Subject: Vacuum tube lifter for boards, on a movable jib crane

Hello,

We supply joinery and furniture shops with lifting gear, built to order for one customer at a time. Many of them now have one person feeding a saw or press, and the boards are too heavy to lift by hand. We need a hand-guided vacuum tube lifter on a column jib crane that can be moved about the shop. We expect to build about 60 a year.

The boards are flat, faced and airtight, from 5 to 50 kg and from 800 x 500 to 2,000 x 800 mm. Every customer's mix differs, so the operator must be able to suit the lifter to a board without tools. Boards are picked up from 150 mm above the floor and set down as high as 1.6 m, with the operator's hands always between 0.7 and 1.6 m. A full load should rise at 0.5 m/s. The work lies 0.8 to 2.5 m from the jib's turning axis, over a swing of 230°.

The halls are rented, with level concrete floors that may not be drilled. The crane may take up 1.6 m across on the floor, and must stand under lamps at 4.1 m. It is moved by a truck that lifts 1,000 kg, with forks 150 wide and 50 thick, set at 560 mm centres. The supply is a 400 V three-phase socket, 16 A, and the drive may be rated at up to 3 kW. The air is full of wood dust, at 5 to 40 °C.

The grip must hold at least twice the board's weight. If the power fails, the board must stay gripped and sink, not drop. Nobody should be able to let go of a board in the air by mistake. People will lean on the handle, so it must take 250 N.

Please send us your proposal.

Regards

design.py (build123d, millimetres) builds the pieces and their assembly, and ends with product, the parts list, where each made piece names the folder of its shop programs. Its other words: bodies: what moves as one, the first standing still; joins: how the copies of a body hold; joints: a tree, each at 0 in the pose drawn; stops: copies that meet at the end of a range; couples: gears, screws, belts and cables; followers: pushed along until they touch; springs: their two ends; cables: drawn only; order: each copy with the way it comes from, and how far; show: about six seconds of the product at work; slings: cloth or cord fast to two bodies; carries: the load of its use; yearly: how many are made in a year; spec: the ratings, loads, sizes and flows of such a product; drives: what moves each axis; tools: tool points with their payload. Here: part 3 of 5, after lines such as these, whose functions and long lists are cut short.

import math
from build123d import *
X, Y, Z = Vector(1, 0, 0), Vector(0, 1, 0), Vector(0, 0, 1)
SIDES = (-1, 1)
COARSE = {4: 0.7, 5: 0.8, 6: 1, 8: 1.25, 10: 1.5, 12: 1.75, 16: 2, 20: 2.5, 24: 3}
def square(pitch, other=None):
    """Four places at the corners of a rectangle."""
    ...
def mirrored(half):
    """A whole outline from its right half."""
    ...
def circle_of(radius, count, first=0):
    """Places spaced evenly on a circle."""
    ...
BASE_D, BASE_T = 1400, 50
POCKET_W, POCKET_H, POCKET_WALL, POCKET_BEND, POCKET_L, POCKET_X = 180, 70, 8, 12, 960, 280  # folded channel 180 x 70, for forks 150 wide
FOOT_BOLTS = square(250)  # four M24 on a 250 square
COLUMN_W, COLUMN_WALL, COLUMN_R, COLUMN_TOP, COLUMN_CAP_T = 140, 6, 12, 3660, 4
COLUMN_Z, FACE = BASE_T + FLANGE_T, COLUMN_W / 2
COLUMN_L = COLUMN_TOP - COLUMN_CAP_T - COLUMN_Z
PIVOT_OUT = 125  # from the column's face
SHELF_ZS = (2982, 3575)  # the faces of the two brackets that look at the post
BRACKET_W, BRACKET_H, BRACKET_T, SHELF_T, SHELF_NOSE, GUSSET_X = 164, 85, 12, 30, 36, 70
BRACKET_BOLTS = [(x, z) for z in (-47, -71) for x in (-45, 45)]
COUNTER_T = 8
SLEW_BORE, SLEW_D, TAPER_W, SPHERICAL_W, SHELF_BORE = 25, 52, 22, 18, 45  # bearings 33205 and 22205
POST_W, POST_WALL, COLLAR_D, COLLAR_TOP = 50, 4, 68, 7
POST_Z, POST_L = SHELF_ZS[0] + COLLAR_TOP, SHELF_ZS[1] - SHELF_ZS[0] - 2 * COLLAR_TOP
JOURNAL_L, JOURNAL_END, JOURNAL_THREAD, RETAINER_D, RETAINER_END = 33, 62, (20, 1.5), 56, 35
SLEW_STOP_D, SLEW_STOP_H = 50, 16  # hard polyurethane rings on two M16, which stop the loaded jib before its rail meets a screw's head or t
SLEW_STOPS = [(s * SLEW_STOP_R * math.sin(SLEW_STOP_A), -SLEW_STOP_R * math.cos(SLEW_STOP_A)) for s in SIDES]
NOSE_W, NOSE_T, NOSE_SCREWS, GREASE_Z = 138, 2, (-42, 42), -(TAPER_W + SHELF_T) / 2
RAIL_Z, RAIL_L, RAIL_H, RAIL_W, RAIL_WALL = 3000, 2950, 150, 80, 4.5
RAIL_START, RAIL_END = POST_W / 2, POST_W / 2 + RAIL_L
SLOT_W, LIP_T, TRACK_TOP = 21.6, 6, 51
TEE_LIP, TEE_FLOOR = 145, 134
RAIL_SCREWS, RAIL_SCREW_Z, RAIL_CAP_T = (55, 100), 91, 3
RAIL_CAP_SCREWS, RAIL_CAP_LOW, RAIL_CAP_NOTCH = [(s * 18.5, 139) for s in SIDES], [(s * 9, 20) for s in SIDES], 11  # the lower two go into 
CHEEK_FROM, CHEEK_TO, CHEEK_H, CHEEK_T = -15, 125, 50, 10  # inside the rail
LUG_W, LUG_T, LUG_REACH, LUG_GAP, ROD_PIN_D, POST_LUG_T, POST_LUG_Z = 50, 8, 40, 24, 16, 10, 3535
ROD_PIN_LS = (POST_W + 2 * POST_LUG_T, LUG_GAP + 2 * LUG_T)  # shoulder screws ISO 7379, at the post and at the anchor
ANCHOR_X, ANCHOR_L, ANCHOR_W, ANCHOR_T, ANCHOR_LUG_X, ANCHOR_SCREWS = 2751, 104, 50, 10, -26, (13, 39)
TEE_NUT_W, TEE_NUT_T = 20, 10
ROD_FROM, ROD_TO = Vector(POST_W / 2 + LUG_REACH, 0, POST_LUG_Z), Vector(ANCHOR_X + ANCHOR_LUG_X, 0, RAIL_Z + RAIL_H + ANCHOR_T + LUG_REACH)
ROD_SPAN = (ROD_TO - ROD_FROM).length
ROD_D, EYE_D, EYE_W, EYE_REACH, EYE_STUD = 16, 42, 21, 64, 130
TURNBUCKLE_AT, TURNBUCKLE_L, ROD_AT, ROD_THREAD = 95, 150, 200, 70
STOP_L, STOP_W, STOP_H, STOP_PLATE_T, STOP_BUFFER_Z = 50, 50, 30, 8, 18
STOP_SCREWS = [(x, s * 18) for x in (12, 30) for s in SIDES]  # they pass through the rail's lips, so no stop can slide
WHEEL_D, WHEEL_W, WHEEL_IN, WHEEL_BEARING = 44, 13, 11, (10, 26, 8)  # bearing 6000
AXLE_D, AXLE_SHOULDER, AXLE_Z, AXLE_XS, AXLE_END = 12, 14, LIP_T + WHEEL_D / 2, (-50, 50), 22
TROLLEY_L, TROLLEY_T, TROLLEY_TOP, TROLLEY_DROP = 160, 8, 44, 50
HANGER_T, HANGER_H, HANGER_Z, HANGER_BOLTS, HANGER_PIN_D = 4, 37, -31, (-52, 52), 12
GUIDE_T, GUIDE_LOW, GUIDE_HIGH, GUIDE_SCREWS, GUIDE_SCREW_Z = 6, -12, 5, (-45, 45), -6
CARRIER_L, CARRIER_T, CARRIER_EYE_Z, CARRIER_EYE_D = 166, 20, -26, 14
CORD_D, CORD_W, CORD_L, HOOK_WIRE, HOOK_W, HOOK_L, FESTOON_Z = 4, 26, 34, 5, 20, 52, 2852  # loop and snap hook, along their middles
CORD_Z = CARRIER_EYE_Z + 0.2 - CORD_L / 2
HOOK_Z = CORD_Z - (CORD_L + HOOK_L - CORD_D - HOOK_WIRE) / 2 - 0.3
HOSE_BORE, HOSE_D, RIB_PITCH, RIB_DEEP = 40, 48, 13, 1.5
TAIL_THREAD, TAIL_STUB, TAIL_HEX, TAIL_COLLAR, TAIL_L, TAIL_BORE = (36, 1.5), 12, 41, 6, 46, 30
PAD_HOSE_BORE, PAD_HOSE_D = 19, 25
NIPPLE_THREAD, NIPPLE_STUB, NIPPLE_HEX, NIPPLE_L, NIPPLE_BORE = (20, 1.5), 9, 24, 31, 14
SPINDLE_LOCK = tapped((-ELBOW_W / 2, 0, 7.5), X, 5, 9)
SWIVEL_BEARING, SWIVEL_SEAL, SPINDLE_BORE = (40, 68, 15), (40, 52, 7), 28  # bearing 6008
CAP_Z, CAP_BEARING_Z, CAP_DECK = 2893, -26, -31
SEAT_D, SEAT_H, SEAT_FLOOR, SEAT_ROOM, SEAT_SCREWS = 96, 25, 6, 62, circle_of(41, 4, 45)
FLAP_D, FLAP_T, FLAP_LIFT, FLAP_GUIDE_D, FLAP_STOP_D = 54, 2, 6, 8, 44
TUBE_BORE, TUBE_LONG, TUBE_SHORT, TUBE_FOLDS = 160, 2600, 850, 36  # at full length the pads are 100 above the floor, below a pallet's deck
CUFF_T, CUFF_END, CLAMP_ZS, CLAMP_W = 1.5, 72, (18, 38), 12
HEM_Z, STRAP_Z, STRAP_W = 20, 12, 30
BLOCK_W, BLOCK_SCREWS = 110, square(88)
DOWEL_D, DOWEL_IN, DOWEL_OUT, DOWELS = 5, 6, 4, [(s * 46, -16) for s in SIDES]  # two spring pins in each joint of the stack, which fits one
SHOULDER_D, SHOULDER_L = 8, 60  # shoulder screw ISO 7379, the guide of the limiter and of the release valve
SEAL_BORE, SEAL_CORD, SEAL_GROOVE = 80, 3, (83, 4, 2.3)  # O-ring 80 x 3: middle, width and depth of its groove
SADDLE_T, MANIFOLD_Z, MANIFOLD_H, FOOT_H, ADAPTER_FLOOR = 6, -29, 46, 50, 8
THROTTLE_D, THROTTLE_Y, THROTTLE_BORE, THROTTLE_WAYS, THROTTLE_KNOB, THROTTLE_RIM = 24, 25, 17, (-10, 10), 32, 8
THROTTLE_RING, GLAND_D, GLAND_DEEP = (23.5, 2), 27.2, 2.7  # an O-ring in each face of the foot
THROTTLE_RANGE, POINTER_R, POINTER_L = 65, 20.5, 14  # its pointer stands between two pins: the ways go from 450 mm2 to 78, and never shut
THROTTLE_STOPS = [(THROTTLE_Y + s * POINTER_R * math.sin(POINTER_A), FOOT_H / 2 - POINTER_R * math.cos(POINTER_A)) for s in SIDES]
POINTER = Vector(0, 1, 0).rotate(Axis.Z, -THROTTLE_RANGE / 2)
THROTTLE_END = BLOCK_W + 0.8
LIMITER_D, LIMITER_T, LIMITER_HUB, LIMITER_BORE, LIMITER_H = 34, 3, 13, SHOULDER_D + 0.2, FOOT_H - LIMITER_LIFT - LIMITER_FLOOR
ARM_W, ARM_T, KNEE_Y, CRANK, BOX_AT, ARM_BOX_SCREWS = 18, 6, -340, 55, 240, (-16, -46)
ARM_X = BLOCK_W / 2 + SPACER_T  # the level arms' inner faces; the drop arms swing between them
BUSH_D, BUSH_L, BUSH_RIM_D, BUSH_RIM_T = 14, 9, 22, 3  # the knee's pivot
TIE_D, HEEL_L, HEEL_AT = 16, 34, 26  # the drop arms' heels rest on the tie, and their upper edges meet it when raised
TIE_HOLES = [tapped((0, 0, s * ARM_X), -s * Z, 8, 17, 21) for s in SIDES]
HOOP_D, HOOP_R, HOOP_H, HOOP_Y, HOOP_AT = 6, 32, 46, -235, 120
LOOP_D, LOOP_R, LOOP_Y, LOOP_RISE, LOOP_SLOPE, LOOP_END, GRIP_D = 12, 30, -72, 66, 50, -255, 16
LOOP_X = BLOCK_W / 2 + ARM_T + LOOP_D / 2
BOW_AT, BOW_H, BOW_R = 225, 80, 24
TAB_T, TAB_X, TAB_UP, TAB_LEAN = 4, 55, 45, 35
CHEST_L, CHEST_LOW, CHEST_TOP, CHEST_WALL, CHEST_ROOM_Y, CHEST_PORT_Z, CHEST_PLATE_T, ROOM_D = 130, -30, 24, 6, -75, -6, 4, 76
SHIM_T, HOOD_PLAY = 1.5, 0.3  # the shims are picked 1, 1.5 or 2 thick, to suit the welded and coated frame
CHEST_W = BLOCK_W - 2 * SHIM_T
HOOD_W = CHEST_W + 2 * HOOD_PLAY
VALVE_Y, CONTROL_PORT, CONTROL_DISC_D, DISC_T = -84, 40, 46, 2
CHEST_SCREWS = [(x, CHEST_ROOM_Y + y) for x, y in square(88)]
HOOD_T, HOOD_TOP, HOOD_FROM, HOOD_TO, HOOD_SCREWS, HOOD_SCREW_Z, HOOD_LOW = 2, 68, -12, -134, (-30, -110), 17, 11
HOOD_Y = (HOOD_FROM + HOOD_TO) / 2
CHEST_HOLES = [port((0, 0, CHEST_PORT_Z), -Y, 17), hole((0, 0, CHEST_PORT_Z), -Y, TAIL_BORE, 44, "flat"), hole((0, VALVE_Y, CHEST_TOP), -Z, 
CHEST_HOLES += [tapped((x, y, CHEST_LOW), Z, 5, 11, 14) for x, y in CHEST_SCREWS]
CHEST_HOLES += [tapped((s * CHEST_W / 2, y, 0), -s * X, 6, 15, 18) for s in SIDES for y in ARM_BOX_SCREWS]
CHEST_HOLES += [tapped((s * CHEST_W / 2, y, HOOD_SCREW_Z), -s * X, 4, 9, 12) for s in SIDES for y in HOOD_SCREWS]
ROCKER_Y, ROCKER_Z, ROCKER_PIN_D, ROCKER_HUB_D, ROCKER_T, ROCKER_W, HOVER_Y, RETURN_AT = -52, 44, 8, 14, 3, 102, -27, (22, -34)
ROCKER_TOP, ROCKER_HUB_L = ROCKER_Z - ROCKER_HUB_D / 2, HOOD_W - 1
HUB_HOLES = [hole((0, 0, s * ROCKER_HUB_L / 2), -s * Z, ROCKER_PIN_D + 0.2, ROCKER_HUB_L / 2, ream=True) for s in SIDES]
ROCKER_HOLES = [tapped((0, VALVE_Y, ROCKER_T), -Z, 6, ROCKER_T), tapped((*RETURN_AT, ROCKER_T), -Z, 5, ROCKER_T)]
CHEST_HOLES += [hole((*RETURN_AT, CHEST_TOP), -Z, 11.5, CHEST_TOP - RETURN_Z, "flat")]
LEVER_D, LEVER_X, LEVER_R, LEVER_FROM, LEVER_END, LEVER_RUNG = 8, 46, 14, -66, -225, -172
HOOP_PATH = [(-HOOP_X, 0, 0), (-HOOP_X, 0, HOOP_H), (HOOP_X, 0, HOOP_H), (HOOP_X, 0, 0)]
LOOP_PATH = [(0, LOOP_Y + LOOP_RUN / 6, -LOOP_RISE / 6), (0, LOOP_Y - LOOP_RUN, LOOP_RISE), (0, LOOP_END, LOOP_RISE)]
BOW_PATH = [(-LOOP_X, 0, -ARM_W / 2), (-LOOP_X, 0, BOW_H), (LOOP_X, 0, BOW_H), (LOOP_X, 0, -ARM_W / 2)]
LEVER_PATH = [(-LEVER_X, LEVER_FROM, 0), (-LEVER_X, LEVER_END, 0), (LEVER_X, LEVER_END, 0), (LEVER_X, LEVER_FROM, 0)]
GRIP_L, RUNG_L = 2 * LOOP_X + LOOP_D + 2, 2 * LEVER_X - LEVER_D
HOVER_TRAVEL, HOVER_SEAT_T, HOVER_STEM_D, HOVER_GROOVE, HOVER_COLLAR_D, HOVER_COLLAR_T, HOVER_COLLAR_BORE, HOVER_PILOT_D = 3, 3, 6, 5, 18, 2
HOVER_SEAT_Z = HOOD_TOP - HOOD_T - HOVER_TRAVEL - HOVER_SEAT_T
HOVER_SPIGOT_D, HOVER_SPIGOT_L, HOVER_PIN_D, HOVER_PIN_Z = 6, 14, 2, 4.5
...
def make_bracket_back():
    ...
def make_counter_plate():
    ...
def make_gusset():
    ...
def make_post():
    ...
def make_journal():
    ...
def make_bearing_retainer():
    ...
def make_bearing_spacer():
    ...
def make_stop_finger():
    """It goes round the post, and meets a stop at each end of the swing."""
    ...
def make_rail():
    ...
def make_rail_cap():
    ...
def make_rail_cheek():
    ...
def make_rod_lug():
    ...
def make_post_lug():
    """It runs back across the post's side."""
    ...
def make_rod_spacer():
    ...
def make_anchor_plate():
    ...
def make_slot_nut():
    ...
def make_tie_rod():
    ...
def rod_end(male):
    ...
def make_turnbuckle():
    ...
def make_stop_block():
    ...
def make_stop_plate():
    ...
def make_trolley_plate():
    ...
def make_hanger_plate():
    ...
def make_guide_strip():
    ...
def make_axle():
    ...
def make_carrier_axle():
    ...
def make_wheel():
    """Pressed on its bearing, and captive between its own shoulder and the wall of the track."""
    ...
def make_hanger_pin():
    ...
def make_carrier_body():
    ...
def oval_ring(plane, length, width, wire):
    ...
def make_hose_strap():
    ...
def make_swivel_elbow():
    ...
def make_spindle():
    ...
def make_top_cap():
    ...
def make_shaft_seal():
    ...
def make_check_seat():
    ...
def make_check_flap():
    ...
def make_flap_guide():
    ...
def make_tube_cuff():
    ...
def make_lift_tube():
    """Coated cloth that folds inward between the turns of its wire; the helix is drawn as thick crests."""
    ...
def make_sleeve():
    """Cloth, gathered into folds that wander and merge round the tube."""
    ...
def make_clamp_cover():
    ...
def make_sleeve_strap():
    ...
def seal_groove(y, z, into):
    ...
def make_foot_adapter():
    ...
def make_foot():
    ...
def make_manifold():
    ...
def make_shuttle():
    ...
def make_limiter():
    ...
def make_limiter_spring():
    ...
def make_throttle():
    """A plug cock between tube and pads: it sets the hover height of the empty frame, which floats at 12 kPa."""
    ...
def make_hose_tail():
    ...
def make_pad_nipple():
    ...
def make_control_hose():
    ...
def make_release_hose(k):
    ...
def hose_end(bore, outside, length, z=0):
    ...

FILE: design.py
def make_drop_arm():
    """From the knee to the control box. It swings up as the pads go down to a pallet."""
    end = LOOP_Y - BOX_AT - 16
    with BuildPart() as part:
        with BuildSketch():
            with Locations(((HEEL_L + end) / 2, 0)):
                RectangleRounded(HEEL_L - end, ARM_W, 4)
            Circle(13)
            Circle(4.2, mode=Mode.SUBTRACT)
            with Locations(*((y - BOX_AT, 0) for y in ARM_BOX_SCREWS)):
                Circle(3.3, mode=Mode.SUBTRACT)
        extrude(amount=ARM_T)
    return part.part


def make_knee_bush():
    r, rim = BUSH_D / 2 - 0.075, BUSH_RIM_D / 2
    with BuildPart() as part:  # bolted fast to the drop arm; the level arm turns on it, greased
        spin([(4.25, 0), (r - 0.3, 0), (r, 0.3), (r, BUSH_L), (rim, BUSH_L), (rim, BUSH_L + BUSH_RIM_T - 0.5), (rim - 0.5, BUSH_L + BUSH_RIM_T), (4.25, BUSH_L + BUSH_RIM_T)])
    return part.part


def make_knee_tie():
    with BuildPart() as part:
        Cylinder(TIE_D / 2, 2 * ARM_X)
        drill(TIE_HOLES)
    return part.part


def make_hose_hoop():
    with BuildPart() as part:
        bent_rod(HOOP_PATH, HOOP_D, HOOP_R)
    return part.part


def make_handle_side():
    with BuildPart() as part:
        bent_rod(LOOP_PATH, LOOP_D, LOOP_R)
    return part.part


def make_grip():
    with BuildPart() as part:
        Cylinder(GRIP_D / 2, GRIP_L)
        chamfer(part.edges().filter_by(GeomType.CIRCLE), 1)
    return part.part


def make_release_bow():
    with BuildPart() as part:
        bent_rod(BOW_PATH, LOOP_D, BOW_R)
    return part.part


def make_valve_tab():
    with BuildPart() as part:
        with BuildSketch():
            add(outline([(8, LOOP_D / 2), (LOOP_X - BOW_R, LOOP_D / 2), (TAB_X + 10, TAB_UP - 24), (TAB_X, TAB_UP), (TAB_X - 25, TAB_UP + 10), (8, LOOP_D / 2 + 8)]))
            with Locations((TAB_X, TAB_UP)):
                Circle(29)
                Circle(21.25, mode=Mode.SUBTRACT)
        extrude(amount=TAB_T, dir=Z)
    return part.part


def chest_outline(z):
    with BuildSketch(Plane.XY.offset(z)) as sketch:
        with Locations((0, -CHEST_L / 2)):
            RectangleRounded(CHEST_W, CHEST_L, 4)
    return sketch.sketch


def make_valve_chest():
    with BuildPart() as part:
        extrude(chest_outline(CHEST_LOW), CHEST_TOP - CHEST_LOW)
        peg(ROOM_D, (0, CHEST_ROOM_Y, CHEST_LOW), (0, CHEST_ROOM_Y, CHEST_TOP - CHEST_WALL), Mode.SUBTRACT)
        seal_groove(CHEST_ROOM_Y, CHEST_LOW, 1)
        drill(CHEST_HOLES)
    return part.part


def make_chest_plate():
    with BuildPart() as part:
        extrude(chest_outline(0), CHEST_PLATE_T)
        with Locations(*CHEST_SCREWS):
            Hole(2.75)
    return part.part


def make_chest_shim():
    with BuildPart() as part:
        with BuildSketch():
            with Locations((sum(ARM_BOX_SCREWS) / 2, 0)):
                RectangleRounded(ARM_BOX_SCREWS[0] - ARM_BOX_SCREWS[1] + ARM_W, ARM_W, 3)
            with Locations(*((y, 0) for y in ARM_BOX_SCREWS)):
                Circle(3.3, mode=Mode.SUBTRACT)
        extrude(amount=SHIM_T)
    return part.part


def make_valve_hood():
    """Built on its top face, walls up. The front wall's edge stops the lever when it is pulled up hard."""
    deep = HOOD_TOP - HOOD_LOW
    with BuildPart() as part:
        tray(HOOD_W + 2 * HOOD_T, HOOD_FROM - HOOD_TO, HOOD_T, {0: deep, 180: deep, 90: HOOD_TOP - CHEST_TOP - 2, 270: HOOD_TOP - ROCKER_Z - 2})
        peg(9, (0, HOVER_Y - HOOD_Y, 0), (0, HOVER_Y - HOOD_Y, HOOD_T), Mode.SUBTRACT)
        for d, y, z in [(ROCKER_PIN_D + 0.25, ROCKER_Y, ROCKER_Z), *((4.5, y, HOOD_SCREW_Z) for y in HOOD_SCREWS)]:
            peg(d, (-BLOCK_W, y - HOOD_Y, HOOD_TOP - z), (BLOCK_W, y - HOOD_Y, HOOD_TOP - z), Mode.SUBTRACT)
    return part.part


def make_rocker():
    """Three fingers, which leave the port open: the lever lies on the outer two. Its tail is forked round the hover screw's clip."""
    tip, root, out = VALVE_Y - 9, ROCKER_Y - 10, ROCKER_W / 2
    with BuildPart() as part:
        with BuildSketch():
            add(outline(mirrored([(8, tip), (8, root), (out - 11, root), (out - 11, tip), (out, tip), (out, ROCKER_Y + 10), (RETURN_AT[0] + 8, HOVER_Y)]), rounds=3))
            with Locations((0, HOVER_Y)):
                RectangleRounded(CLIPS[HOVER_GROOVE][0] + 1.5, 16, 3, mode=Mode.SUBTRACT)
        extrude(amount=ROCKER_T, dir=Z)
        drill(ROCKER_HOLES)
    return part.part


def make_rocker_hub():
    with BuildPart() as part:
        Cylinder(ROCKER_HUB_D / 2, ROCKER_HUB_L)
        drill(HUB_HOLES)
    return part.part


def make_rocker_pin():
    return clip_pin(ROCKER_PIN_D, HOOD_W + 2 * HOOD_T, 6, play=0)


def make_lever():
    with BuildPart() as part:
        bent_rod(LEVER_PATH, LEVER_D, LEVER_R)
    return part.part


def make_lever_rung():
    with BuildPart() as part:
        Cylinder(LEVER_D / 2, RUNG_L)
    return part.part


def make_hover_screw():
    r, shoulder = HOVER_SPIGOT_D / 2 - 0.02, HOVER_KNOB_Z - HOVER_SEAT_Z
    relief, top = [(q, z + HOVER_SEAT_T) for q, z in reversed(stub((8, COARSE[8]), shoulder, 1)[2:])], shoulder + HOVER_SPIGOT_L - 1
    stem, pilot, seat, wide = HOVER_STEM_D / 2 - 0.02, HOVER_PILOT_D / 2, HOVER_SPRING["outer"] / 2 + 0.5, CLIPS[HOVER_GROOVE][1] + 0.05
    clip = ROCKER_TOP - HOVER_SEAT_Z - wide
    with BuildPart() as part:
        spin([(0, clip - 2), (stem - 0.5, clip - 2), (stem, clip - 1.5), *groove(stem, clip, wide, stem - HOVER_GROOVE / 2), (stem, -4), (pilot - 0.5, -4), (pilot, -3.5), (pilot, 0),
              (seat, 0), (seat, HOVER_SEAT_T), *relief, (4, shoulder - 1), (r, shoulder), (r, top - 0.5), (r - 0.5, top), (0, top)])
        drill(HOVER_HOLES)
    return part.part


def make_hover_collar():
    bore, hub, r = HOVER_COLLAR_BORE / 2, HOVER_PILOT_D / 2, HOVER_COLLAR_D / 2
    with BuildPart() as part:
        spin([(bore, 0), (r, 0), (r, HOVER_COLLAR_T), (hub, HOVER_COLLAR_T), (hub, 9.5), (hub - 0.5, 10), (bore, 10)])
    return part.part


def make_hover_spring():
    return coil(HOVER_SPRING)


def make_lever_spring():
    return coil(LEVER_SPRING)


def make_control_disc():
    return ring(6.4, CONTROL_DISC_D, DISC_T)


def make_control_seal():
    return ring(SEAL_ID, CONTROL_DISC_D, DISC_T)


def make_valve_disc():
    return ring(6.4, DISC_D, DISC_T)


def make_valve_seal():
    return ring(SEAL_ID, DISC_D, DISC_T)


def make_vent_body():
    r, nose = VALVE_PORT / 2, VENT_NOSE_D / 2
    with BuildPart() as part:  # the seal closes on a raised land, 1 wide
        spin([(0, -VENT_STUB), (r + 1, -VENT_STUB), (r + 2, 1 - VENT_STUB), *stub(VENT_THREAD, VENT_STUB - 1), (nose, 0), (nose, VENT_L - 0.5), (nose - 0.5, VENT_L), (0, VENT_L)])
        extrude(hexagon(VENT_HEX, 0), VENT_HEX_L)
        peg(2 * r, (0, 0, -VENT_STUB), (0, 0, VENT_WEB[0]), Mode.SUBTRACT)
        peg(2 * r, (0, 0, VENT_WEB[1]), (0, 0, VENT_L), Mode.SUBTRACT)
        drill(VENT_HOLES)
    return part.part


def make_vent_button():
    r = BUTTON_D / 2
    with BuildPart() as part:
        spin([(0, 0), (r - 0.5, 0), (r, 0.5), (r, BUTTON_L - 1), (r - 1, BUTTON_L), (BUTTON_BORE / 2, BUTTON_L), (BUTTON_BORE / 2, BUTTON_WEB), (0, BUTTON_WEB)])
        drill(BUTTON_HOLES)
    return part.part


def make_vent_stem():
    with BuildPart() as part:
        peg(VENT_BUSH[0], (0, 0, STEM_FROM), (0, 0, STEM_TO))
    return part.part


def make_release_body():
    r, nose, low = VALVE_PORT / 2, VENT_NOSE_D / 2, 1 - VENT_STUB
    with BuildPart() as part:  # the seal closes on a raised land, 1 wide
        spin([(0, low), *stub(VENT_THREAD, -low), (nose, 0), (nose, RELEASE_SEAT - 1), (r + 2, RELEASE_SEAT - 1), (r + 1, RELEASE_SEAT), (0, RELEASE_SEAT)])
        extrude(hexagon(VENT_HEX, 0), VENT_HEX_L)
        peg(2 * r, (0, 0, low), (0, 0, RELEASE_WEB[0]), Mode.SUBTRACT)
        peg(2 * r, (0, 0, RELEASE_WEB[1]), (0, 0, RELEASE_SEAT), Mode.SUBTRACT)
        drill(RELEASE_HOLES)
    return part.part


def make_release_poppet():
    bore, lip, r = POPPET_BORE / 2, SEAL_ID / 2 + 0.8, POPPET_D / 2
    with BuildPart() as part:  # the seal is stretched over its lip
        spin([(bore, -POPPET_HUB), (6, -POPPET_HUB), (lip, -1), (lip, 0), (SEAL_ID / 2, 0), (SEAL_ID / 2, DISC_T), (r, DISC_T), (r, POPPET_TOP - 0.5), (r - 0.5, POPPET_TOP), (bore, POPPET_TOP)])
    return part.part


def make_release_cap():
    r, ledge = BUTTON_D / 2, RELEASE_LEDGE
    with BuildPart() as part:  # pulled out, its ledge meets the washer on the guide
        spin([(0, 0), (r - 0.5, 0), (r, 0.5), (r, RELEASE_CAP_L - 1), (r - 1, RELEASE_CAP_L), (BUTTON_BORE / 2, RELEASE_CAP_L), (BUTTON_BORE / 2, ledge),
              (RELEASE_POCKET / 2, ledge), (RELEASE_POCKET / 2, RELEASE_BUSH[2]), (0, RELEASE_BUSH[2])])
        drill(RELEASE_CAP_HOLES)
    return part.part


def make_poppet_spring():
    return coil(POPPET_SPRING)


def make_release_spring():
    return coil(RELEASE_SPRING)


def make_relief_spring():
    return coil(RELIEF_SPRING)


def make_vent_elbow():
    """A G1 1/4 socket with a hose tail at right angles."""
    knee, tip = (0, 0, -VENT_ELBOW_L), (-VENT_ELBOW_OUT, 0, -VENT_ELBOW_L)
    with BuildPart() as part:
        spin([(0, 0), (27, 0), (27, -8), (25, -10), (25, -VENT_ELBOW_L - 16), (22, -VENT_ELBOW_L - 22), (14, -VENT_ELBOW_L - 25), (0, -VENT_ELBOW_L - 26)])
        peg(46, knee, (TAIL_L - TAIL_COLLAR - VENT_ELBOW_OUT, 0, -VENT_ELBOW_L))
        peg(HOSE_BORE, knee, tip)
        spin([(0, 0), (VENT_THREAD[0] / 2, 0), (VENT_THREAD[0] / 2, -VENT_ELBOW_L - 15), (16, -VENT_ELBOW_L - 21), (0, -VENT_ELBOW_L - 22)], mode=Mode.SUBTRACT)
        peg(TAIL_BORE + 2, knee, tip, Mode.SUBTRACT)
    return part.part

# ================================================================ pump set
def make_pump_mount():
    with BuildPart() as part:
        spin([*shank(8, POCKET_WALL), (MOUNT_D / 2, 0), (MOUNT_D / 2, MOUNT_H), (4, MOUNT_H), (4, 6), (0, 6)])
    return part.part


def make_skid():
    with BuildPart() as part:
        block((SKID_FROM, SKID_TO), (-SKID_W / 2, SKID_W / 2), (-SKID_H / 2, SKID_H / 2))
        drill(SKID_HOLES)
    return part.part


def make_blower_stand():
    """Its slots let the draw screw raise the blower to tighten the belt."""
    foot, rise = (MOTOR_A + SKID_W) / 2 - 8, BLOWER_Z - MOTOR_Z
    with BuildPart() as part:
        with BuildSketch():
            add(outline(mirrored([(foot, -MOTOR_H), (foot, 8 - MOTOR_H), (STAND_W / 2, STAND_FOOT - MOTOR_H), (STAND_W / 2, STAND_TOP - MOTOR_Z)]), rounds=3))
            with Locations((0, rise)):
                SlotCenterToCenter(10, 74, rotation=90, mode=Mode.SUBTRACT)
                with Locations(*BLOWER_BOLTS):
                    SlotCenterToCenter(10, 9, rotation=90, mode=Mode.SUBTRACT)
        extrude(amount=STAND_T, dir=Z)
        drill(STAND_HOLES)
    return part.part


def make_draw_lug():
    with BuildPart() as part:
        block((0, DRAW_X + 14), (-20, 20), (0, DRAW_LUG_T))
        fillet(part.edges().filter_by(Axis.Z).group_by(Axis.X)[-1], 10)
        peg(9, (DRAW_X, 0, 0), (DRAW_X, 0, DRAW_LUG_T), Mode.SUBTRACT)
    return part.part


def make_guard_brace():
    with BuildPart() as part:
        with BuildSketch():
            add(outline(BRACE_OUTLINE, rounds=1.5))
            with Locations(BRACE_SCREW):
                Circle(2.75, mode=Mode.SUBTRACT)
        extrude(amount=BRACE_T, dir=Z)
    return part.part


def make_belt_guard():
    with BuildPart() as part:
        tray(STAND_W + 2 * GUARD_T, GUARD_H, GUARD_T, {0: GUARD_DEEP, 90: GUARD_DEEP, 180: GUARD_DEEP})
        with BuildSketch():
            with Locations((0, MOTOR_Z - GUARD_Z - 50)):
                SlotCenterToCenter(100, GUARD_SLOT, rotation=90)
        extrude(amount=GUARD_T, mode=Mode.SUBTRACT)
        for d, x, z in [*((4.5, STAND_X + STAND_T / 2, z) for z in GUARD_SCREWS), (3.8, BRACE_SCREW[0], SKID_Z + SKID_H + BRACE_SCREW[1])]:
            peg(d, (-STAND_W, z - GUARD_Z, x - GUARD_X), (STAND_W, z - GUARD_Z, x - GUARD_X), Mode.SUBTRACT)
    return part.part


def make_guard_floor():
    with BuildPart() as part:
        block((GUARD_X, STAND_X), (-STAND_W / 2 - GUARD_T, STAND_W / 2 + GUARD_T), (0, GUARD_FLOOR_T))
        fillet(part.edges().filter_by(Axis.Z), 3)
    return part.part


def make_guard_tongue():
    """Shuts the guard's slot under the pulley's hub."""
    with BuildPart() as part:
        with BuildSketch():
            Rectangle(GUARD_SLOT + 24, MOTOR_Z - GUARD_FLOOR_TOP, align=(Align.CENTER, Align.MAX))
            Circle(GUARD_SLOT / 2, mode=Mode.SUBTRACT)
        extrude(amount=GUARD_FLOOR_T)
    return part.part


def make_motor():
    r, neck = MOTOR_D / 2, COWL_L - MOTOR_L
    with BuildPart() as part:
        with BuildSketch(Plane.YZ.offset(neck)):
            Circle(r - 14)
            with PolarLocations(r - 8, 32):
                Rectangle(16, 3)
        extrude(amount=-neck - 32)
        spin([(0, -32), (r - 6, -32), (r - 6, -18), (r - 22, -6), (34, -3), (34, -1), (0, -1)], "x")
        spin([(0, -MOTOR_L), (r - 22, -MOTOR_L), (r - 6, 10 - MOTOR_L), (r, 30 - MOTOR_L), (r, neck), (0, neck)], "x")
        for s in SIDES:
            block((MOTOR_FEET[1] - 18, MOTOR_FEET[0] + 18), (s * 45, s * (MOTOR_A / 2 + 18)), (-MOTOR_H, MOTOR_FOOT_T - MOTOR_H))
            block((MOTOR_FEET[1] - 18, MOTOR_FEET[0] + 18), (s * 45, s * 60), (-MOTOR_H, -50))
            for x in MOTOR_FEET:
                peg(12, (x, s * MOTOR_A / 2, -MOTOR_H), (x, s * MOTOR_A / 2, MOTOR_FOOT_T - MOTOR_H), Mode.SUBTRACT)
        block((-170, -65), (-48, 52), (70, 132))  # terminal box
        block((-173, -62), (-51, 55), (132, 146))
        peg(26, MOTOR_GLAND - Y * GLAND_L, MOTOR_GLAND)
        peg(MOTOR_CABLE_D, MOTOR_GLAND - Y * 50, MOTOR_GLAND, Mode.SUBTRACT)
        for x in STAY_SCREWS:
            peg(18, (x - MOTOR_X, STAY_Y - PUMP_Y, STAY_SCREW_Z - MOTOR_Z), (x - MOTOR_X, -10, STAY_SCREW_Z - MOTOR_Z))
        drill(MOTOR_HOLES)
        spin([(0, 0), (15.02, 0), (15.02, -24), (68, -24), (68, -60), (CORE_D / 2 + 0.4, -60), (CORE_D / 2 + 0.4, -200), (68, -200), (68, neck - 4), (15.02, neck - 4),
              (15.02, neck - 28), (r - 2, neck - 28), (r - 2, 32 - MOTOR_L), (r - 23, 2 - MOTOR_L), (0, 2 - MOTOR_L)], "x", Mode.SUBTRACT)
        with BuildSketch(Plane.YZ.offset(-MOTOR_L)):
            with Locations(*((y, z) for y in range(-60, 61, 15) for z in range(-60, 61, 15) if math.hypot(y, z) < 64)):
                Rectangle(10, 10)
        extrude(amount=2, mode=Mode.SUBTRACT)
    return part.part


def make_motor_rotor():
    fan = 22 - MOTOR_L
    with BuildPart() as part:
        spin([(0, fan), (15, fan), (15, -200), (CORE_D / 2, -200 + 1), (CORE_D / 2, -61), (15, -60), (15, 0), (MOTOR_SHAFT[0] / 2, 0), (MOTOR_SHAFT[0] / 2, MOTOR_SHAFT[1]), (0, MOTOR_SHAFT[1])], "x")
        with BuildSketch(Plane.YZ.offset(fan + 10)):
            with PolarLocations(46, 7):
                Rectangle(68, 3)
        extrude(amount=36)
        block((6, MOTOR_SHAFT[1] - 4), (-MOTOR_KEY[0] / 2, MOTOR_KEY[0] / 2), (0, MOTOR_KEY[1] - 0.3))
        drill(MOTOR_SHAFT_HOLES)
    return part.part


def make_blower():
    r, stripper = BLOWER_D / 2, math.degrees(math.atan2(BLOWER_PORTS[1][1] - 18, CHANNEL_R))
    with BuildPart() as part:
        spin([(0, BLOWER_FROM), (r, BLOWER_FROM), (r, BLOWER_TO), (72, BLOWER_TO), (62, BLOWER_TO - 16), (0, BLOWER_TO - 16)], "x")
        fillet(part.edges().filter_by(GeomType.CIRCLE).sort_by(SortBy.RADIUS)[-2:], 16)
        spin([(0, 0), (44, 0), (44, 42), (38, 48), (38, BLOWER_FROM - 14), (56, BLOWER_FROM - 12), (56, BLOWER_FROM), (0, BLOWER_FROM)], "x")  # bearing housing
        with BuildSketch(Plane.YZ.offset(BLOWER_FROM - 20)):  # the heads of its screws
            with PolarLocations(48, 6, 30):
                RegularPolygon(5, 6, major_radius=False)
        extrude(amount=10)
        with BuildSketch(Plane.YZ):
            with Locations((0, 2)):
                RectangleRounded(STAND_W - 4, 104, 12)
        extrude(amount=14)
        peg(18, (DRAW_X, 0, 30), (DRAW_X, 0, DRAW_BOSS))
        with BuildSketch(Plane.YZ.offset(BLOWER_MID - 14)):  # the lugs that bolt its halves together
            with PolarLocations(r, 6, 30):
                Circle(9)
        extrude(amount=28)
        with BuildSketch(Plane.YZ.offset(BLOWER_MID + 14)):
            with PolarLocations(r + 3, 6, 30):
                RegularPolygon(5, 6, major_radius=False)
        extrude(amount=4)
        with BuildSketch(Plane.YZ.offset(BLOWER_TO - 16)):  # cooling ribs
            with PolarLocations(82, 20):
                Rectangle(104, 3)
        extrude(amount=21)
        for y, z in BLOWER_PORTS:
            peg(HOSE_BORE, (BLOWER_FROM - TAIL_L, y, z), (BLOWER_FROM, y, z))
        with BuildSketch(Plane(origin=(BLOWER_MID, 0, 0), x_dir=-Y, z_dir=-Z).rotated((-stripper, 0, 0))):  # the side channel, shut between the ports
            with Locations((CHANNEL_R, 0)):
                Circle(CHANNEL_D / 2)
        revolve(axis=Axis((0, 0, 0), -X), revolution_arc=360 - 2 * stripper, mode=Mode.SUBTRACT)
        spin([(0, 0), (12.52, 0), (12.52, 20), (24, 20), (24, BLOWER_FROM - 24), (12.52, BLOWER_FROM - 24), (12.52, BLOWER_MID - 15.4), (CHANNEL_R + 8.4, BLOWER_MID - 15.4), (CHANNEL_R + 8.4, BLOWER_MID + 15.4), (0, BLOWER_MID + 15.4)], "x", Mode.SUBTRACT)
        for y, z in BLOWER_PORTS:
            peg(TAIL_BORE + 4, (BLOWER_FROM - TAIL_L, y, z), (BLOWER_MID - 16, y, z), Mode.SUBTRACT)
        drill(BLOWER_HOLES)
    return part.part


def make_impeller():
    shoulder = BLOWER_SHOULDER - STAND_X - STAND_T
    with BuildPart() as part:
        spin([(0, BLOWER_TIP), (BLOWER_SHAFT / 2, BLOWER_TIP), (BLOWER_SHAFT / 2, shoulder), (12.5, shoulder), (12.5, BLOWER_MID - 15), (86, BLOWER_MID - 15), (100, BLOWER_MID - 2),
              (100, BLOWER_MID + 2), (86, BLOWER_MID + 15), (0, BLOWER_MID + 15)], "x")
        with BuildSketch(Plane.YZ.offset(BLOWER_MID - 14.5)):
            with PolarLocations(CHANNEL_R - 12, IMPELLER_VANES):
                Rectangle(39.6, 2.5)
        extrude(amount=29)
        block((BLOWER_TIP + 3, shoulder - 4), (-BLOWER_KEY[0] / 2, BLOWER_KEY[0] / 2), (0, BLOWER_KEY[1] - 0.3))
        drill(BLOWER_SHAFT_HOLES)
    return part.part


def pulley(d, bore, hub, length, key):
    """Its crown keeps the belt in the middle."""
    edge, rim, middle = d / 2 - CROWN, length - PULLEY_W, length - PULLEY_W / 2
    with BuildPart() as part:
        spin([(bore / 2 + 0.5, 0), (hub / 2, 0), (hub / 2, rim), (edge - 1, rim), (edge, rim + 1), (d / 2, middle - CROWN_W / 2), (d / 2, middle + CROWN_W / 2),
              (edge, length - 1), (edge - 1, length), (bore / 2, length), (bore / 2, 0.5)])
        block((0, key[1]), (-key[0] / 2, key[0] / 2), (0, length), Mode.SUBTRACT)
    return part.part


def make_motor_pulley():
    return pulley(PULLEY_DS[0], MOTOR_SHAFT[0], 46, MOTOR_PULLEY_L, MOTOR_KEY)


def make_blower_pulley():
    return pulley(PULLEY_DS[1], BLOWER_SHAFT, 32, BLOWER_PULLEY_L, BLOWER_KEY)


def belt_outline(out):
    big, small, span = PULLEY_DS[0] / 2 + out, PULLEY_DS[1] / 2 + out, BLOWER_Z - MOTOR_Z
    rise = (big - small) / span
    low, high = (big * math.sqrt(1 - rise**2), big * rise), (small * math.sqrt(1 - rise**2), span + small * rise)
    with BuildSketch() as sketch:
        with BuildLine():
            ThreePointArc((-low[0], low[1]), (0, -big), low)
            Line(low, high)
            ThreePointArc(high, (0, span + small), (-high[0], high[1]))
            Line((-high[0], high[1]), (-low[0], low[1]))
        make_face()
    return sketch.sketch


def make_belt():
    with BuildPart() as part:
        extrude(belt_outline(BELT_T), BELT_W, dir=Z)
        extrude(belt_outline(0), BELT_W, dir=Z, mode=Mode.SUBTRACT)
    return part.part


def make_silencer_shell():
    return ring(SILENCER_D - 2 * SILENCER_WALL, SILENCER_D, SILENCER_TO - SILENCER_FROM)


def make_silencer_wool():
    return ring(WOOL_BORE, WOOL_D, SILENCER_TO - SILENCER_FROM)


def make_silencer_end():
    return ring(HOSE_BORE + 0.4, SILENCER_D + 4, SILENCER_END_T)


def make_silencer_pipe():
    with BuildPart() as part:
        peg(HOSE_BORE, (PIPE_FROM, 0, 0), (PIPE_TO, 0, 0))
        peg(HOSE_BORE - 2 * SILENCER_WALL, (PIPE_FROM, 0, 0), (PIPE_TO, 0, 0), Mode.SUBTRACT)
        drill(PIPE_HOLES)
    return part.part


def make_silencer_stay():
    top = EXHAUST_Z - math.sqrt((SILENCER_D / 2) ** 2 - (STAY_Y - STAY_T - EXHAUST_Y) ** 2) - STAY_SCREW_Z
    with BuildPart() as part:
        with BuildSketch():
            add(outline([(STAY_SCREWS[0] - 14, -13), (STAY_SCREWS[1] + 14, -13), (STAY_SCREWS[1] + 25, top), (STAY_SCREWS[0] - 25, top)], rounds=3))
            with Locations(*((x, 0) for x in STAY_SCREWS)):
                Circle(4.5, mode=Mode.SUBTRACT)
        extrude(amount=STAY_T, dir=Z)
    return part.part


# ================================================================ filter, switch and clips
def eared_disc():
    with BuildSketch() as sketch:
        Circle(FILTER_D / 2)
        with PolarLocations(76, 4, 45):
            SlotCenterToCenter(20, 18)
    return sketch.sketch


def make_filter_can():
    return ring(FILTER_D - 2 * FILTER_WALL, FILTER_D, FILTER_H)


def make_filter_floor():
    with BuildPart() as part:
        Cylinder(FILTER_D / 2, FILTER_PLATE_T, align=(Align.CENTER, Align.CENTER, Align.MIN))
        Hole(SOCKET_D / 2 + 0.15)
    return part.part


def make_filter_socket():
    r, bore = SOCKET_D / 2, TAIL_THREAD[0] / 2
    with BuildPart() as part:
        spin([(bore, -SOCKET_L), (r - 1, -SOCKET_L), (r, 2 - SOCKET_L), (r, -0.5), (r - 0.5, 0), (bore, 0)])
    return part.part


def make_relief_socket():
    r, bore, room = RELIEF_SOCKET_D / 2, VENT_THREAD[0] / 2, RELIEF_SOCKET_BORE / 2
    with BuildPart() as part:
        spin([(room, -RELIEF_SOCKET_L), (r - 1, -RELIEF_SOCKET_L), (r, 1 - RELIEF_SOCKET_L), (r, -0.5), (r - 0.5, 0), (bore, 0), (bore, -VENT_STUB), (room, -VENT_STUB)])
    return part.part


def make_cartridge_plate():
    """It holds the cartridge down and shuts its top, but for the relief valve's way."""
    with BuildPart() as part:
        Cylinder(CARTRIDGE_D / 2, CARTRIDGE_PLATE_T, align=(Align.CENTER, Align.CENTER, Align.MIN))
        with Locations((0, RELIEF_Y)):
            Hole(RELIEF_SOCKET_BORE / 2 - 3)
    return part.part


def make_filter_rim():
    with BuildPart() as part:
        extrude(eared_disc(), FILTER_PLATE_T)
        Hole(FILTER_D / 2 - 8)
        drill(RIM_HOLES)
    return part.part


def make_filter_gasket():
    with BuildPart() as part:
        extrude(eared_disc(), FILTER_GASKET_T)
        Hole(FILTER_D / 2 - 8)
        with Locations(*FILTER_EARS):
            Hole(3.3)
    return part.part


def make_filter_lid():
    with BuildPart() as part:
        extrude(eared_disc(), FILTER_PLATE_T)
        with Locations(*FILTER_EARS):
            Hole(3.3)
        with Locations((0, RELIEF_Y)):
            Hole(RELIEF_SOCKET_D / 2 + 0.15)
        with Locations((0, -FILTER_PORT_Y)):
            Hole(SOCKET_D / 2 + 0.15)
    return part.part


def make_filter_strap():
    low, high = FILTER_SCREW_ZS[0] - 20, FILTER_Z + FILTER_H - 10
    with BuildPart() as part:
        with BuildSketch():
            with Locations((0, (low + high) / 2 - FILTER_Z)):
                RectangleRounded(60, high - low, 10)
            with Locations(*((0, z - FILTER_Z) for z in FILTER_SCREW_ZS)):
                Circle(3.3, mode=Mode.SUBTRACT)
        extrude(amount=FILTER_PLATE_T)
    return part.part


def make_filter_cartridge():
    cap = CARTRIDGE_CAP_T - CARTRIDGE_SQUEEZE
    with BuildPart() as part:  # pleated paper between two open end caps of soft foam
        with BuildSketch():
            Polygon(*(p for pair in zip(circle_of(55, 24), circle_of(42, 24, 7.5)) for p in pair), align=None)
        extrude(amount=CARTRIDGE_H - 1)
        peg(CARTRIDGE_D, (0, 0, 0), (0, 0, cap))
        peg(CARTRIDGE_D, (0, 0, CARTRIDGE_H - cap), (0, 0, CARTRIDGE_H))
        spin([(0, 0), (SOCKET_D / 2 - 0.04, 0), (SOCKET_D / 2 - 0.04, cap), (40, cap), (40, CARTRIDGE_H), (0, CARTRIDGE_H)], mode=Mode.SUBTRACT)
    return part.part


def make_switch():
    w, h, face = SWITCH_W / 2, SWITCH_H / 2, -SWITCH_DEEP
    with BuildPart() as part:
        block((-w, w), (face, 0), (-h, h))
        fillet(part.edges().filter_by(Axis.Y), 8)
        chamfer(part.faces().sort_by(Axis.Y)[0].edges(), 3)
        block((3 - w, w - 3), (face + 3, -3), (5 - h, h - 5), Mode.SUBTRACT)
        block((-24, 24), (face + 3, -3), (-45, 45))  # the breaker, with its terminals above and below
        block((-30, 30), (face - 2, face), (-38, 24))
        extrude(box_section(SWITCH_W + 2, SWITCH_H + 2, 1.8, Plane.XZ.offset(SWITCH_DEEP - 20), 9), 1, mode=Mode.SUBTRACT)  # the lid's seam
        for x, z in square(SWITCH_W - 22, SWITCH_H - 24):  # the lid's screws, each in its well
            peg(12, (x, face, z), (x, -3, z))
            add(on((x, face, z), Y) * ring(7, 9, 2), mode=Mode.SUBTRACT)
            block((x - 2.5, x + 2.5), (face, face + 1), (z - 0.5, z + 0.5), Mode.SUBTRACT)
        for x, z in SWITCH_SCREWS:
            block((x - 8, x + 8), (-4, 0), (z - 12 * (z > 0) - 7 * (z < 0), z + 7 * (z > 0) + 12 * (z < 0)))
            peg(5.5, (x, -4, z), (x, 0, z), Mode.SUBTRACT)
        for s, d in ((1, LEAD_D), (-1, MOTOR_CABLE_D)):  # glands M20 x 1.5
            peg(24, (s * GLAND_X, face / 2, s * h), (s * GLAND_X, face / 2, s * (h + GLAND_L)))
            peg(d, (s * GLAND_X, face / 2, s * 45), (s * GLAND_X, face / 2, s * (h + GLAND_L)), Mode.SUBTRACT)
        peg(15, (EARTH_X, face / 2, -h), (EARTH_X, face / 2, -h - 15))  # gland M12 x 1.5 for the earth wire
        peg(EARTH_D, (EARTH_X, face / 2, -45), (EARTH_X, face / 2, -h - 15), Mode.SUBTRACT)
        peg(8.1, (0, face - 2, -7), (0, face + 20, -7), Mode.SUBTRACT)
    return part.part


def make_switch_knob():
    with BuildPart() as part:
        spin([(0, -20), (4, -20), (4, 0), (27, 0), (27, 12), (25, 14), (22, 14), (21, 8), (0, 8)])
        block((-22, 22), (-5, 5), (4, 22))
        peg(7, (0, 0, 20), (0, 0, 22), Mode.SUBTRACT)  # its screw's well
    return part.part


def make_earth_lug():
    with BuildPart() as part:
        peg(12, (0, 0, 0), (0, 0, 1))
        block((-2.5, 2.5), (0, 12), (0, 1))
        peg(6, (0, 10, 3.2), (0, 20, 3.2))
        peg(6.4, (0, 0, 0), (0, 0, 1), Mode.SUBTRACT)
        peg(EARTH_D, (0, 12, 3.2), (0, 20, 3.2), Mode.SUBTRACT)
    return part.part


def make_cable_clip():
    r, at = MOTOR_CABLE_D / 2, (-CLIP_X - 6, -MOTOR_CABLE_D / 2 - 2)
    with BuildPart() as part:
        peg(2 * r + 4, (*at, -6), (*at, 6))
        block((at[0], 8), (-2, 0), (-6, 6))
        peg(2 * r + 0.4, (*at, -6), (*at, 6), Mode.SUBTRACT)
        peg(5.5, (0, -2, 0), (0, 0, 0), Mode.SUBTRACT)
    return part.part


def make_hose_holder():
    with BuildPart() as part:
        spin([*shank(6, 8), (7, 0), (7, HOLDER_OUT - HOSE_D / 2), (0, HOLDER_OUT - HOSE_D / 2)])
        peg(HOSE_D + 7, (0, -10, HOLDER_OUT), (0, 10, HOLDER_OUT))
        peg(HOSE_D + 1, (0, -10, HOLDER_OUT), (0, 10, HOLDER_OUT), Mode.SUBTRACT)
    return part.part


def make_plug():
    with BuildPart() as part:
        spin([(0, 30), (LEAD_D / 2, 30), (LEAD_D / 2, 0), (13, 0), (15, 22), (25, 34), (28, 85), (31, 88), (31, 100), (25, 100), (25, 137), (22, 137), (22, 102), (0, 102)])
        for x, y in circle_of(13, 4):
            peg(5, (x, y, 102), (x, y, 134))
    return part.part


# ================================================================ assembly
def each(part, places):
    return [place * part for place in places]


JOURNALS = [JIB * Pos(0, 0, SHELF_ZS[0]), JIB * Pos(0, 0, SHELF_ZS[1]) * FLIP]
TUBE_ENDS = [CAP * FLIP, ADAPTER]
KNEE_BUSHES = [HEAD * KNEE * on((s * (BLOCK_W / 2 + ARM_T), 0, 0), s * X) for s in SIDES]
ROCKER = BOX * on((0, ROCKER_Y, ROCKER_Z), X)
BLOWER_PULLEY = on((BLOWER_SHOULDER, PUMP_Y, BLOWER_Z), -X, Z)
ROD_PINS = [JIB * on(p - Y * length / 2, Y) for p, length in zip((ROD_FROM, ROD_TO), ROD_PIN_LS)]
AXLES = [car * on((x, 0, AXLE_Z), -Y) for car in (TROLLEY, *CARRIERS) for x in AXLE_XS]
BRACES = [Pos(0, PUMP_Y + s * (STAND_W / 2 + GUARD_T + BRACE_T / 2), SKID_Z + SKID_H) for s in SIDES]
STACK_JOINTS = [MANIFOLD * Pos(0, 0, -DOWEL_OUT), FOOT * Pos(0, 0, -DOWEL_IN), ADAPTER * Pos(0, 0, -DOWEL_IN)]
THROTTLE_PINS = [*(FOOT * on((DOWEL_IN - BLOCK_W / 2, y, z), -X) for y, z in THROTTLE_STOPS), THROTTLE * on(POINTER * (THROTTLE_KNOB / 2 - DOWEL_IN) + Z * THROTTLE_RIM / 2, POINTER)]
MOUNTS = [Pos(s * MOUNT_X, y, BASE_T + POCKET_H) for y in SKID_YS for s in SIDES]
MOTOR_BOLTS = [Pos(MOTOR_X + x, y, SKID_Z) for y in SKID_YS for x in MOTOR_FEET]
EARTH = on((EARTH_X, -FACE, EARTH_Z), -Y, X)
SWITCH_KNOB = SWITCH * on((0, -SWITCH_DEEP - 2, -7), -Y, Z)

if __name__ == "__main__":
    wheel_inner, wheel_outer = ball_rings(*WHEEL_BEARING)
    swivel_inner, swivel_outer = ball_rings(*SWIVEL_BEARING)
    assembly = Compound(children=[
        Location() * make_base(),  # Base-1
        *each(make_fork_pocket(), [on((s * POCKET_X, 0, BASE_T + POCKET_H), -Z, -s * Y) for s in SIDES]),  # Fork pocket
        Pos(0, 0, BASE_T) * make_column_flange(),  # Column flange-1
        Pos(0, 0, COLUMN_Z) * make_column(),  # Column-1
        *each(make_crush_tube(), [on((x, -FACE, z), Y) for x, z in BRACKET_BOLT_PLACES]),  # Crush tube
        Pos(0, 0, COLUMN_Z + COLUMN_L) * make_column_cap(),  # Column cap-1
        *each(ring(25, 44, 4), [Pos(x, y, COLUMN_Z) for x, y in FOOT_BOLTS]),  # Column washer
        *each(hex_bolt(24, 70), [Pos(x, y, COLUMN_Z + 4) for x, y in FOOT_BOLTS]),  # Column bolt

        *each(make_shelf(), BRACKETS),  # Shelf
        *each(make_bracket_back(), [b * upright(PIVOT_OUT - BRACKET_T / 2, BRACKET_T) for b in BRACKETS]),  # Bracket back
        *each(make_gusset(), [b * across(s * GUSSET_X, BRACKET_T) for b in BRACKETS for s in SIDES]),  # Gusset
        *each(make_counter_plate(), [b * upright(PIVOT_OUT + COLUMN_W + COUNTER_T / 2, COUNTER_T) for b in BRACKETS]),  # Counter plate
        *each(hex_bolt(10, 180), [b * on((x, PIVOT_OUT - BRACKET_T, z), -Y) for b in BRACKETS for x, z in BRACKET_BOLTS]),  # Bracket bolt
        *each(lock_nut(10), [b * on((x, PIVOT_OUT + COLUMN_W + COUNTER_T, z), Y) for b in BRACKETS for x, z in BRACKET_BOLTS]),  # Bracket nut
        *each(ring(17, SLEW_STOP_D, SLEW_STOP_H), [BRACKETS[0] * Pos(x, y, 0) for x, y in SLEW_STOPS]),  # Slew buffer
        *each(cap_screw(16, 45), [BRACKETS[0] * Pos(x, y, SLEW_STOP_H) for x, y in SLEW_STOPS]),  # Slew stop
        *each(make_nose_plate(), [b * Pos(0, 0, -SHELF_T / 2) * upright(-SHELF_NOSE - NOSE_T / 2, NOSE_T) for b in BRACKETS]),  # Nose plate
        *each(button_screw(6, 10), [b * on((x, -SHELF_NOSE - NOSE_T, -SHELF_T / 2), -Y) for b in BRACKETS for x in NOSE_SCREWS]),  # Nose screw
        *each(make_grease_nipple(), [b * on((0, -SHELF_NOSE, GREASE_Z), -Y) for b in BRACKETS]),  # Grease nipple
        BRACKETS[0] * make_taper_cup(),  # Taper bearing cup-1
        JOURNALS[0] * make_taper_cone(),  # Taper bearing cone-1
        BRACKETS[1] * make_spherical_outer(),  # Spherical bearing outer-1
        JOURNALS[1] * make_spherical_inner(),  # Spherical bearing inner-1
        JOURNALS[1] * Pos(0, 0, -TAPER_W) * make_bearing_spacer(),  # Bearing spacer-1
        *each(make_journal(), JOURNALS),  # Journal
        *each(make_bearing_retainer(), JOURNALS),  # Bearing retainer
        *each(lock_nut(20), [j * on((0, 0, -RETAINER_END), -Z) for j in JOURNALS]),  # Journal nut
        JIB * Pos(0, 0, POST_Z) * make_post(),  # Post-1
        JIB * Pos(0, 0, POST_Z) * make_stop_finger(),  # Stop finger-1

        *each(make_rail_cheek(), [RAIL * Pos(0, 0, RAIL_SCREW_Z) * upright(s * (POST_W + CHEEK_T) / 2, CHEEK_T) for s in SIDES]),  # Rail cheek
        RAIL * Pos(RAIL_START, 0, 0) * make_rail(),  # Rail-1
        *each(button_screw(10, 16), [RAIL * on((x, s * RAIL_W / 2, RAIL_SCREW_Z), s * Y) for s in SIDES for x in RAIL_SCREWS]),  # Rail screw
        RAIL * across(RAIL_END + RAIL_CAP_T / 2, RAIL_CAP_T) * make_rail_cap(),  # Rail cap-1
        *each(button_screw(5, 12), [RAIL * on((RAIL_END + RAIL_CAP_T, y, z), X) for y, z in (*RAIL_CAP_SCREWS, *RAIL_CAP_LOW)]),  # Rail cap screw
        *each(make_stop_block(), [s * Pos(0, 0, LIP_T) for s in STOPS]),  # Stop block
        *each(make_buffer(), [s * on((STOP_L, 0, LIP_T + STOP_BUFFER_Z), X) for s in STOPS]),  # Buffer
        *each(make_stop_plate(), [s * Pos(0, 0, -STOP_PLATE_T) for s in STOPS]),  # Stop plate
        *each(cap_screw(6, 30), [s * on((x, y, -STOP_PLATE_T), -Z) for s in STOPS for x, y in STOP_SCREWS]),  # Stop screw
        ANCHOR * make_anchor_plate(),  # Anchor plate-1
        ANCHOR * Pos(0, 0, TEE_LIP - RAIL_H - TEE_NUT_T) * make_slot_nut(),  # Slot nut-1
        *each(hex_bolt(10, 30), [ANCHOR * Pos(x, 0, ANCHOR_T) for x in ANCHOR_SCREWS]),  # Anchor bolt
        *each(make_post_lug(), [JIB * on((POST_W / 2, y, POST_LUG_Z), Y, Z) for y in (-POST_W / 2 - POST_LUG_T, POST_W / 2)]),  # Post lug
        *each(make_rod_lug(), [ANCHOR * Pos(ANCHOR_LUG_X, 0, ANCHOR_T) * upright(s * (LUG_GAP + LUG_T) / 2, LUG_T) for s in SIDES]),  # Rod lug
        ROD * rod_end(male=True),  # Upper rod end-1
        ROD * Pos(0, 0, TURNBUCKLE_AT) * make_turnbuckle(),  # Turnbuckle-1
        ROD * Pos(0, 0, ROD_AT) * make_tie_rod(),  # Tie rod-1
        ROD * Pos(0, 0, ROD_SPAN) * FLIP * rod_end(male=False),  # Lower rod end-1
        *each(nut(16, 8), [ROD * Pos(0, 0, z) for z in (TURNBUCKLE_AT - 8, TURNBUCKLE_AT + TURNBUCKLE_L, ROD_SPAN - EYE_REACH - 8)]),  # Rod nut
        *each(make_rod_spacer(), [JIB * on(ROD_FROM + s * Y * EYE_W / 2, s * Y) for s in SIDES]),  # Rod spacer
        ROD_PINS[0] * shoulder_screw(ROD_PIN_D, ROD_PIN_LS[0]),  # Post pin-1
        ROD_PINS[1] * shoulder_screw(ROD_PIN_D, ROD_PIN_LS[1]),  # Rod pin-1
        *each(ring(13, 24, 2.5), [pin * FLIP for pin in ROD_PINS]),  # Pin washer
        *each(lock_nut(12), [pin * FLIP * Pos(0, 0, 2.5) for pin in ROD_PINS]),  # Pin nut

        TROLLEY * upright(0, TROLLEY_T) * make_trolley_plate(),  # Trolley plate-1
        *each(make_guide_strip(), [TROLLEY * upright(s * (TROLLEY_T + GUIDE_T) / 2, GUIDE_T) for s in SIDES]),  # Guide strip
        *each(button_screw(4, 30), [TROLLEY * on((x, TROLLEY_T / 2 + GUIDE_T, GUIDE_SCREW_Z), Y) for x in GUIDE_SCREWS]),  # Guide screw
        *each(lock_nut(4), [TROLLEY * on((x, -TROLLEY_T / 2 - GUIDE_T, GUIDE_SCREW_Z), -Y) for x in GUIDE_SCREWS]),  # Guide nut
        *each(make_hanger_plate(), [TROLLEY * Pos(0, 0, HANGER_Z) * upright(s * (TROLLEY_T + HANGER_T) / 2, HANGER_T) for s in SIDES]),  # Hanger plate
        *each(hex_bolt(8, 30), [TROLLEY * on((x, TROLLEY_T / 2 + HANGER_T, HANGER_Z), Y) for x in HANGER_BOLTS]),  # Hanger bolt
        *each(lock_nut(8), [TROLLEY * on((x, -TROLLEY_T / 2 - HANGER_T, HANGER_Z), -Y) for x in HANGER_BOLTS]),  # Hanger nut
        TROLLEY * on((0, 0, HANGER_Z), Y) * make_hanger_pin(),  # Hanger pin-1
        *each(e_clip(9), [TROLLEY * on((0, s * (TROLLEY_T / 2 + HANGER_T + 0.22), HANGER_Z), s * Y, X) for s in SIDES]),  # Hanger clip
        *each(make_carrier_body(), [c * upright(0, CARRIER_T) for c in CARRIERS]),  # Carrier body
        *each(oval_ring(Plane.YZ, CORD_L, CORD_W, CORD_D), [c * Pos(0, 0, CORD_Z) for c in CARRIERS]),  # Cord loop
        *each(oval_ring(Plane.XZ, HOOK_L, HOOK_W, HOOK_WIRE), [c * Pos(0, 0, HOOK_Z) for c in CARRIERS]),  # Snap hook

        *each(make_hose_strap(), [c * Pos(0, 0, FESTOON_Z - RAIL_Z) for c in CARRIERS]),  # Hose strap
        *each(make_axle(), AXLES[:2]),  # Axle
        *each(make_carrier_axle(), AXLES[2:]),  # Carrier axle
        *each(make_wheel(), WHEELS),  # Wheel
        *each(wheel_outer, WHEELS),  # Wheel bearing outer
        *each(wheel_inner, WHEELS),  # Wheel bearing inner
        *each(make_circlip(), [w * Pos(0, 0, WHEEL_BEARING[2] + 0.02) for w in WHEELS]),  # Wheel clip

        ELBOW * make_swivel_elbow(),  # Swivel elbow-1
        ELBOW * make_spindle(),  # Spindle-1
        ELBOW * on(SPINDLE_LOCK["at"], -X) * set_screw(5, 8),  # Spindle lock-1
        CAP * make_top_cap(),  # Top cap-1
        CAP * Pos(0, 0, CAP_BEARING_Z) * swivel_inner,  # Swivel bearing inner-1
        CAP * Pos(0, 0, CAP_BEARING_Z) * swivel_outer,  # Swivel bearing outer-1
        CAP * Pos(0, 0, -SWIVEL_SEAL[2]) * make_shaft_seal(),  # Shaft seal-1
        SEAT * make_check_seat(),  # Check seat-1
        *each(cap_screw(5, 35), [SEAT * on((x, y, -SEAT_H), -Z) for x, y in SEAT_SCREWS]),  # Seat screw
        SEAT * Pos(0, 0, SEAT_FLOOR - SEAT_H) * make_check_flap(),  # Check flap-1
        SEAT * Pos(0, 0, SEAT_FLOOR - SEAT_H) * make_flap_guide(),  # Flap guide-1
        SEAT * Pos(0, 0, SEAT_FLOOR - SEAT_H + FLAP_T + FLAP_LIFT + 2) * button_screw(4, 16),  # Flap screw-1
        TUBE_ENDS[0] * make_tube_cuff(),  # Top cuff-1
        CAP * make_lift_tube(),  # Lift tube-1
        TUBE_ENDS[1] * make_tube_cuff(),  # Foot cuff-1
        *each(hose_clip(TUBE_BORE + 2 * CUFF_T, CLAMP_W, 3.4), [end * Pos(0, 0, z) * Rot(0, 0, 180 * k) for end in TUBE_ENDS for k, z in enumerate(CLAMP_ZS)]),  # Tube clamp
        *each(make_clamp_cover(), TUBE_ENDS),  # Clamp cover
        CAP * make_sleeve(),  # Sleeve-1
        TUBE_ENDS[0] * Pos(0, 0, STRAP_Z) * make_sleeve_strap(),  # Sleeve strap-1

        ADAPTER * make_foot_adapter(),  # Foot adapter-1
        FOOT * make_foot(),  # Foot-1
        MANIFOLD * make_manifold(),  # Manifold-1
        *each(spring_pin(DOWEL_D, DOWEL_IN + DOWEL_OUT), [f * Pos(x, y, 0) for f in STACK_JOINTS for x, y in DOWELS]),  # Stack pin
        SHUTTLE * make_shuttle(),  # Shuttle-1
        LIMITER * make_limiter(),  # Limiter-1
        LIMITER * Pos(0, 0, LIMITER_H) * make_limiter_spring(),  # Limiter spring-1
        *each(shoulder_screw(SHOULDER_D, SHOULDER_L), [LIMITER, RELEASE * Pos(0, 0, RELEASE_WEB[1])]),  # Valve guide
        *each(o_ring(SEAL_BORE, SEAL_CORD), [FOOT * Pos(0, 0, -SEAL_GROOVE[2] / 2), FOOT * Pos(0, 0, FOOT_H - SEAL_GROOVE[2] / 2), BOX * Pos(0, CHEST_ROOM_Y, CHEST_LOW + SEAL_GROOVE[2] / 2)]),  # Face seal
        *each(ring(6.1, 11, 1), [ADAPTER * Pos(x, y, ADAPTER_FLOOR) for x, y in BLOCK_SCREWS]),  # Bonded seal
        *each(cap_screw(6, 70), [ADAPTER * Pos(x, y, ADAPTER_FLOOR + 1) for x, y in BLOCK_SCREWS]),  # Foot screw
        THROTTLE * make_throttle(),  # Throttle-1
        *each(spring_pin(DOWEL_D, POINTER_L), THROTTLE_PINS),  # Throttle pin
        *each(o_ring(*THROTTLE_RING), [THROTTLE * Pos(0, 0, z) for z in (-GLAND_DEEP / 2, GLAND_DEEP / 2 - BLOCK_W)]),  # Throttle seal
        THROTTLE * Pos(0, 0, -THROTTLE_END - 2.5) * ring(10.5, 30, 2.5),  # Throttle washer-1
        THROTTLE * on((0, 0, -THROTTLE_END - 2.5), -Z) * button_screw(10, 25),  # Throttle screw-1
        *each(make_hose_tail(), TAILS),  # Hose tail
        *each(make_pad_nipple(), NIPPLES),  # Pad nipple
        *each(make_control_hose(), TAILS[3:5]),  # Control hose
        HEAD * make_release_hose(0),  # Release hose-1
        HEAD * make_release_hose(1),  # Release hose end-1
        *each(hose_end(HOSE_BORE, HOSE_D, TAIL_L - TAIL_COLLAR, TAIL_COLLAR), SUPPLY_ENDS),  # Supply hose end
        *each(hose_clip(HOSE_D), [e * Pos(0, 0, 30) for e in CLIPPED_ENDS]),  # Hose clip
        *each(hose_end(PAD_HOSE_BORE, PAD_HOSE_D, NIPPLE_L - TAIL_COLLAR), PAD_ENDS),  # Pad hose end
        *each(hose_clip(PAD_HOSE_D, 9, 6), [e * Pos(0, 0, 13) for e in PAD_ENDS]),  # Pad hose clip
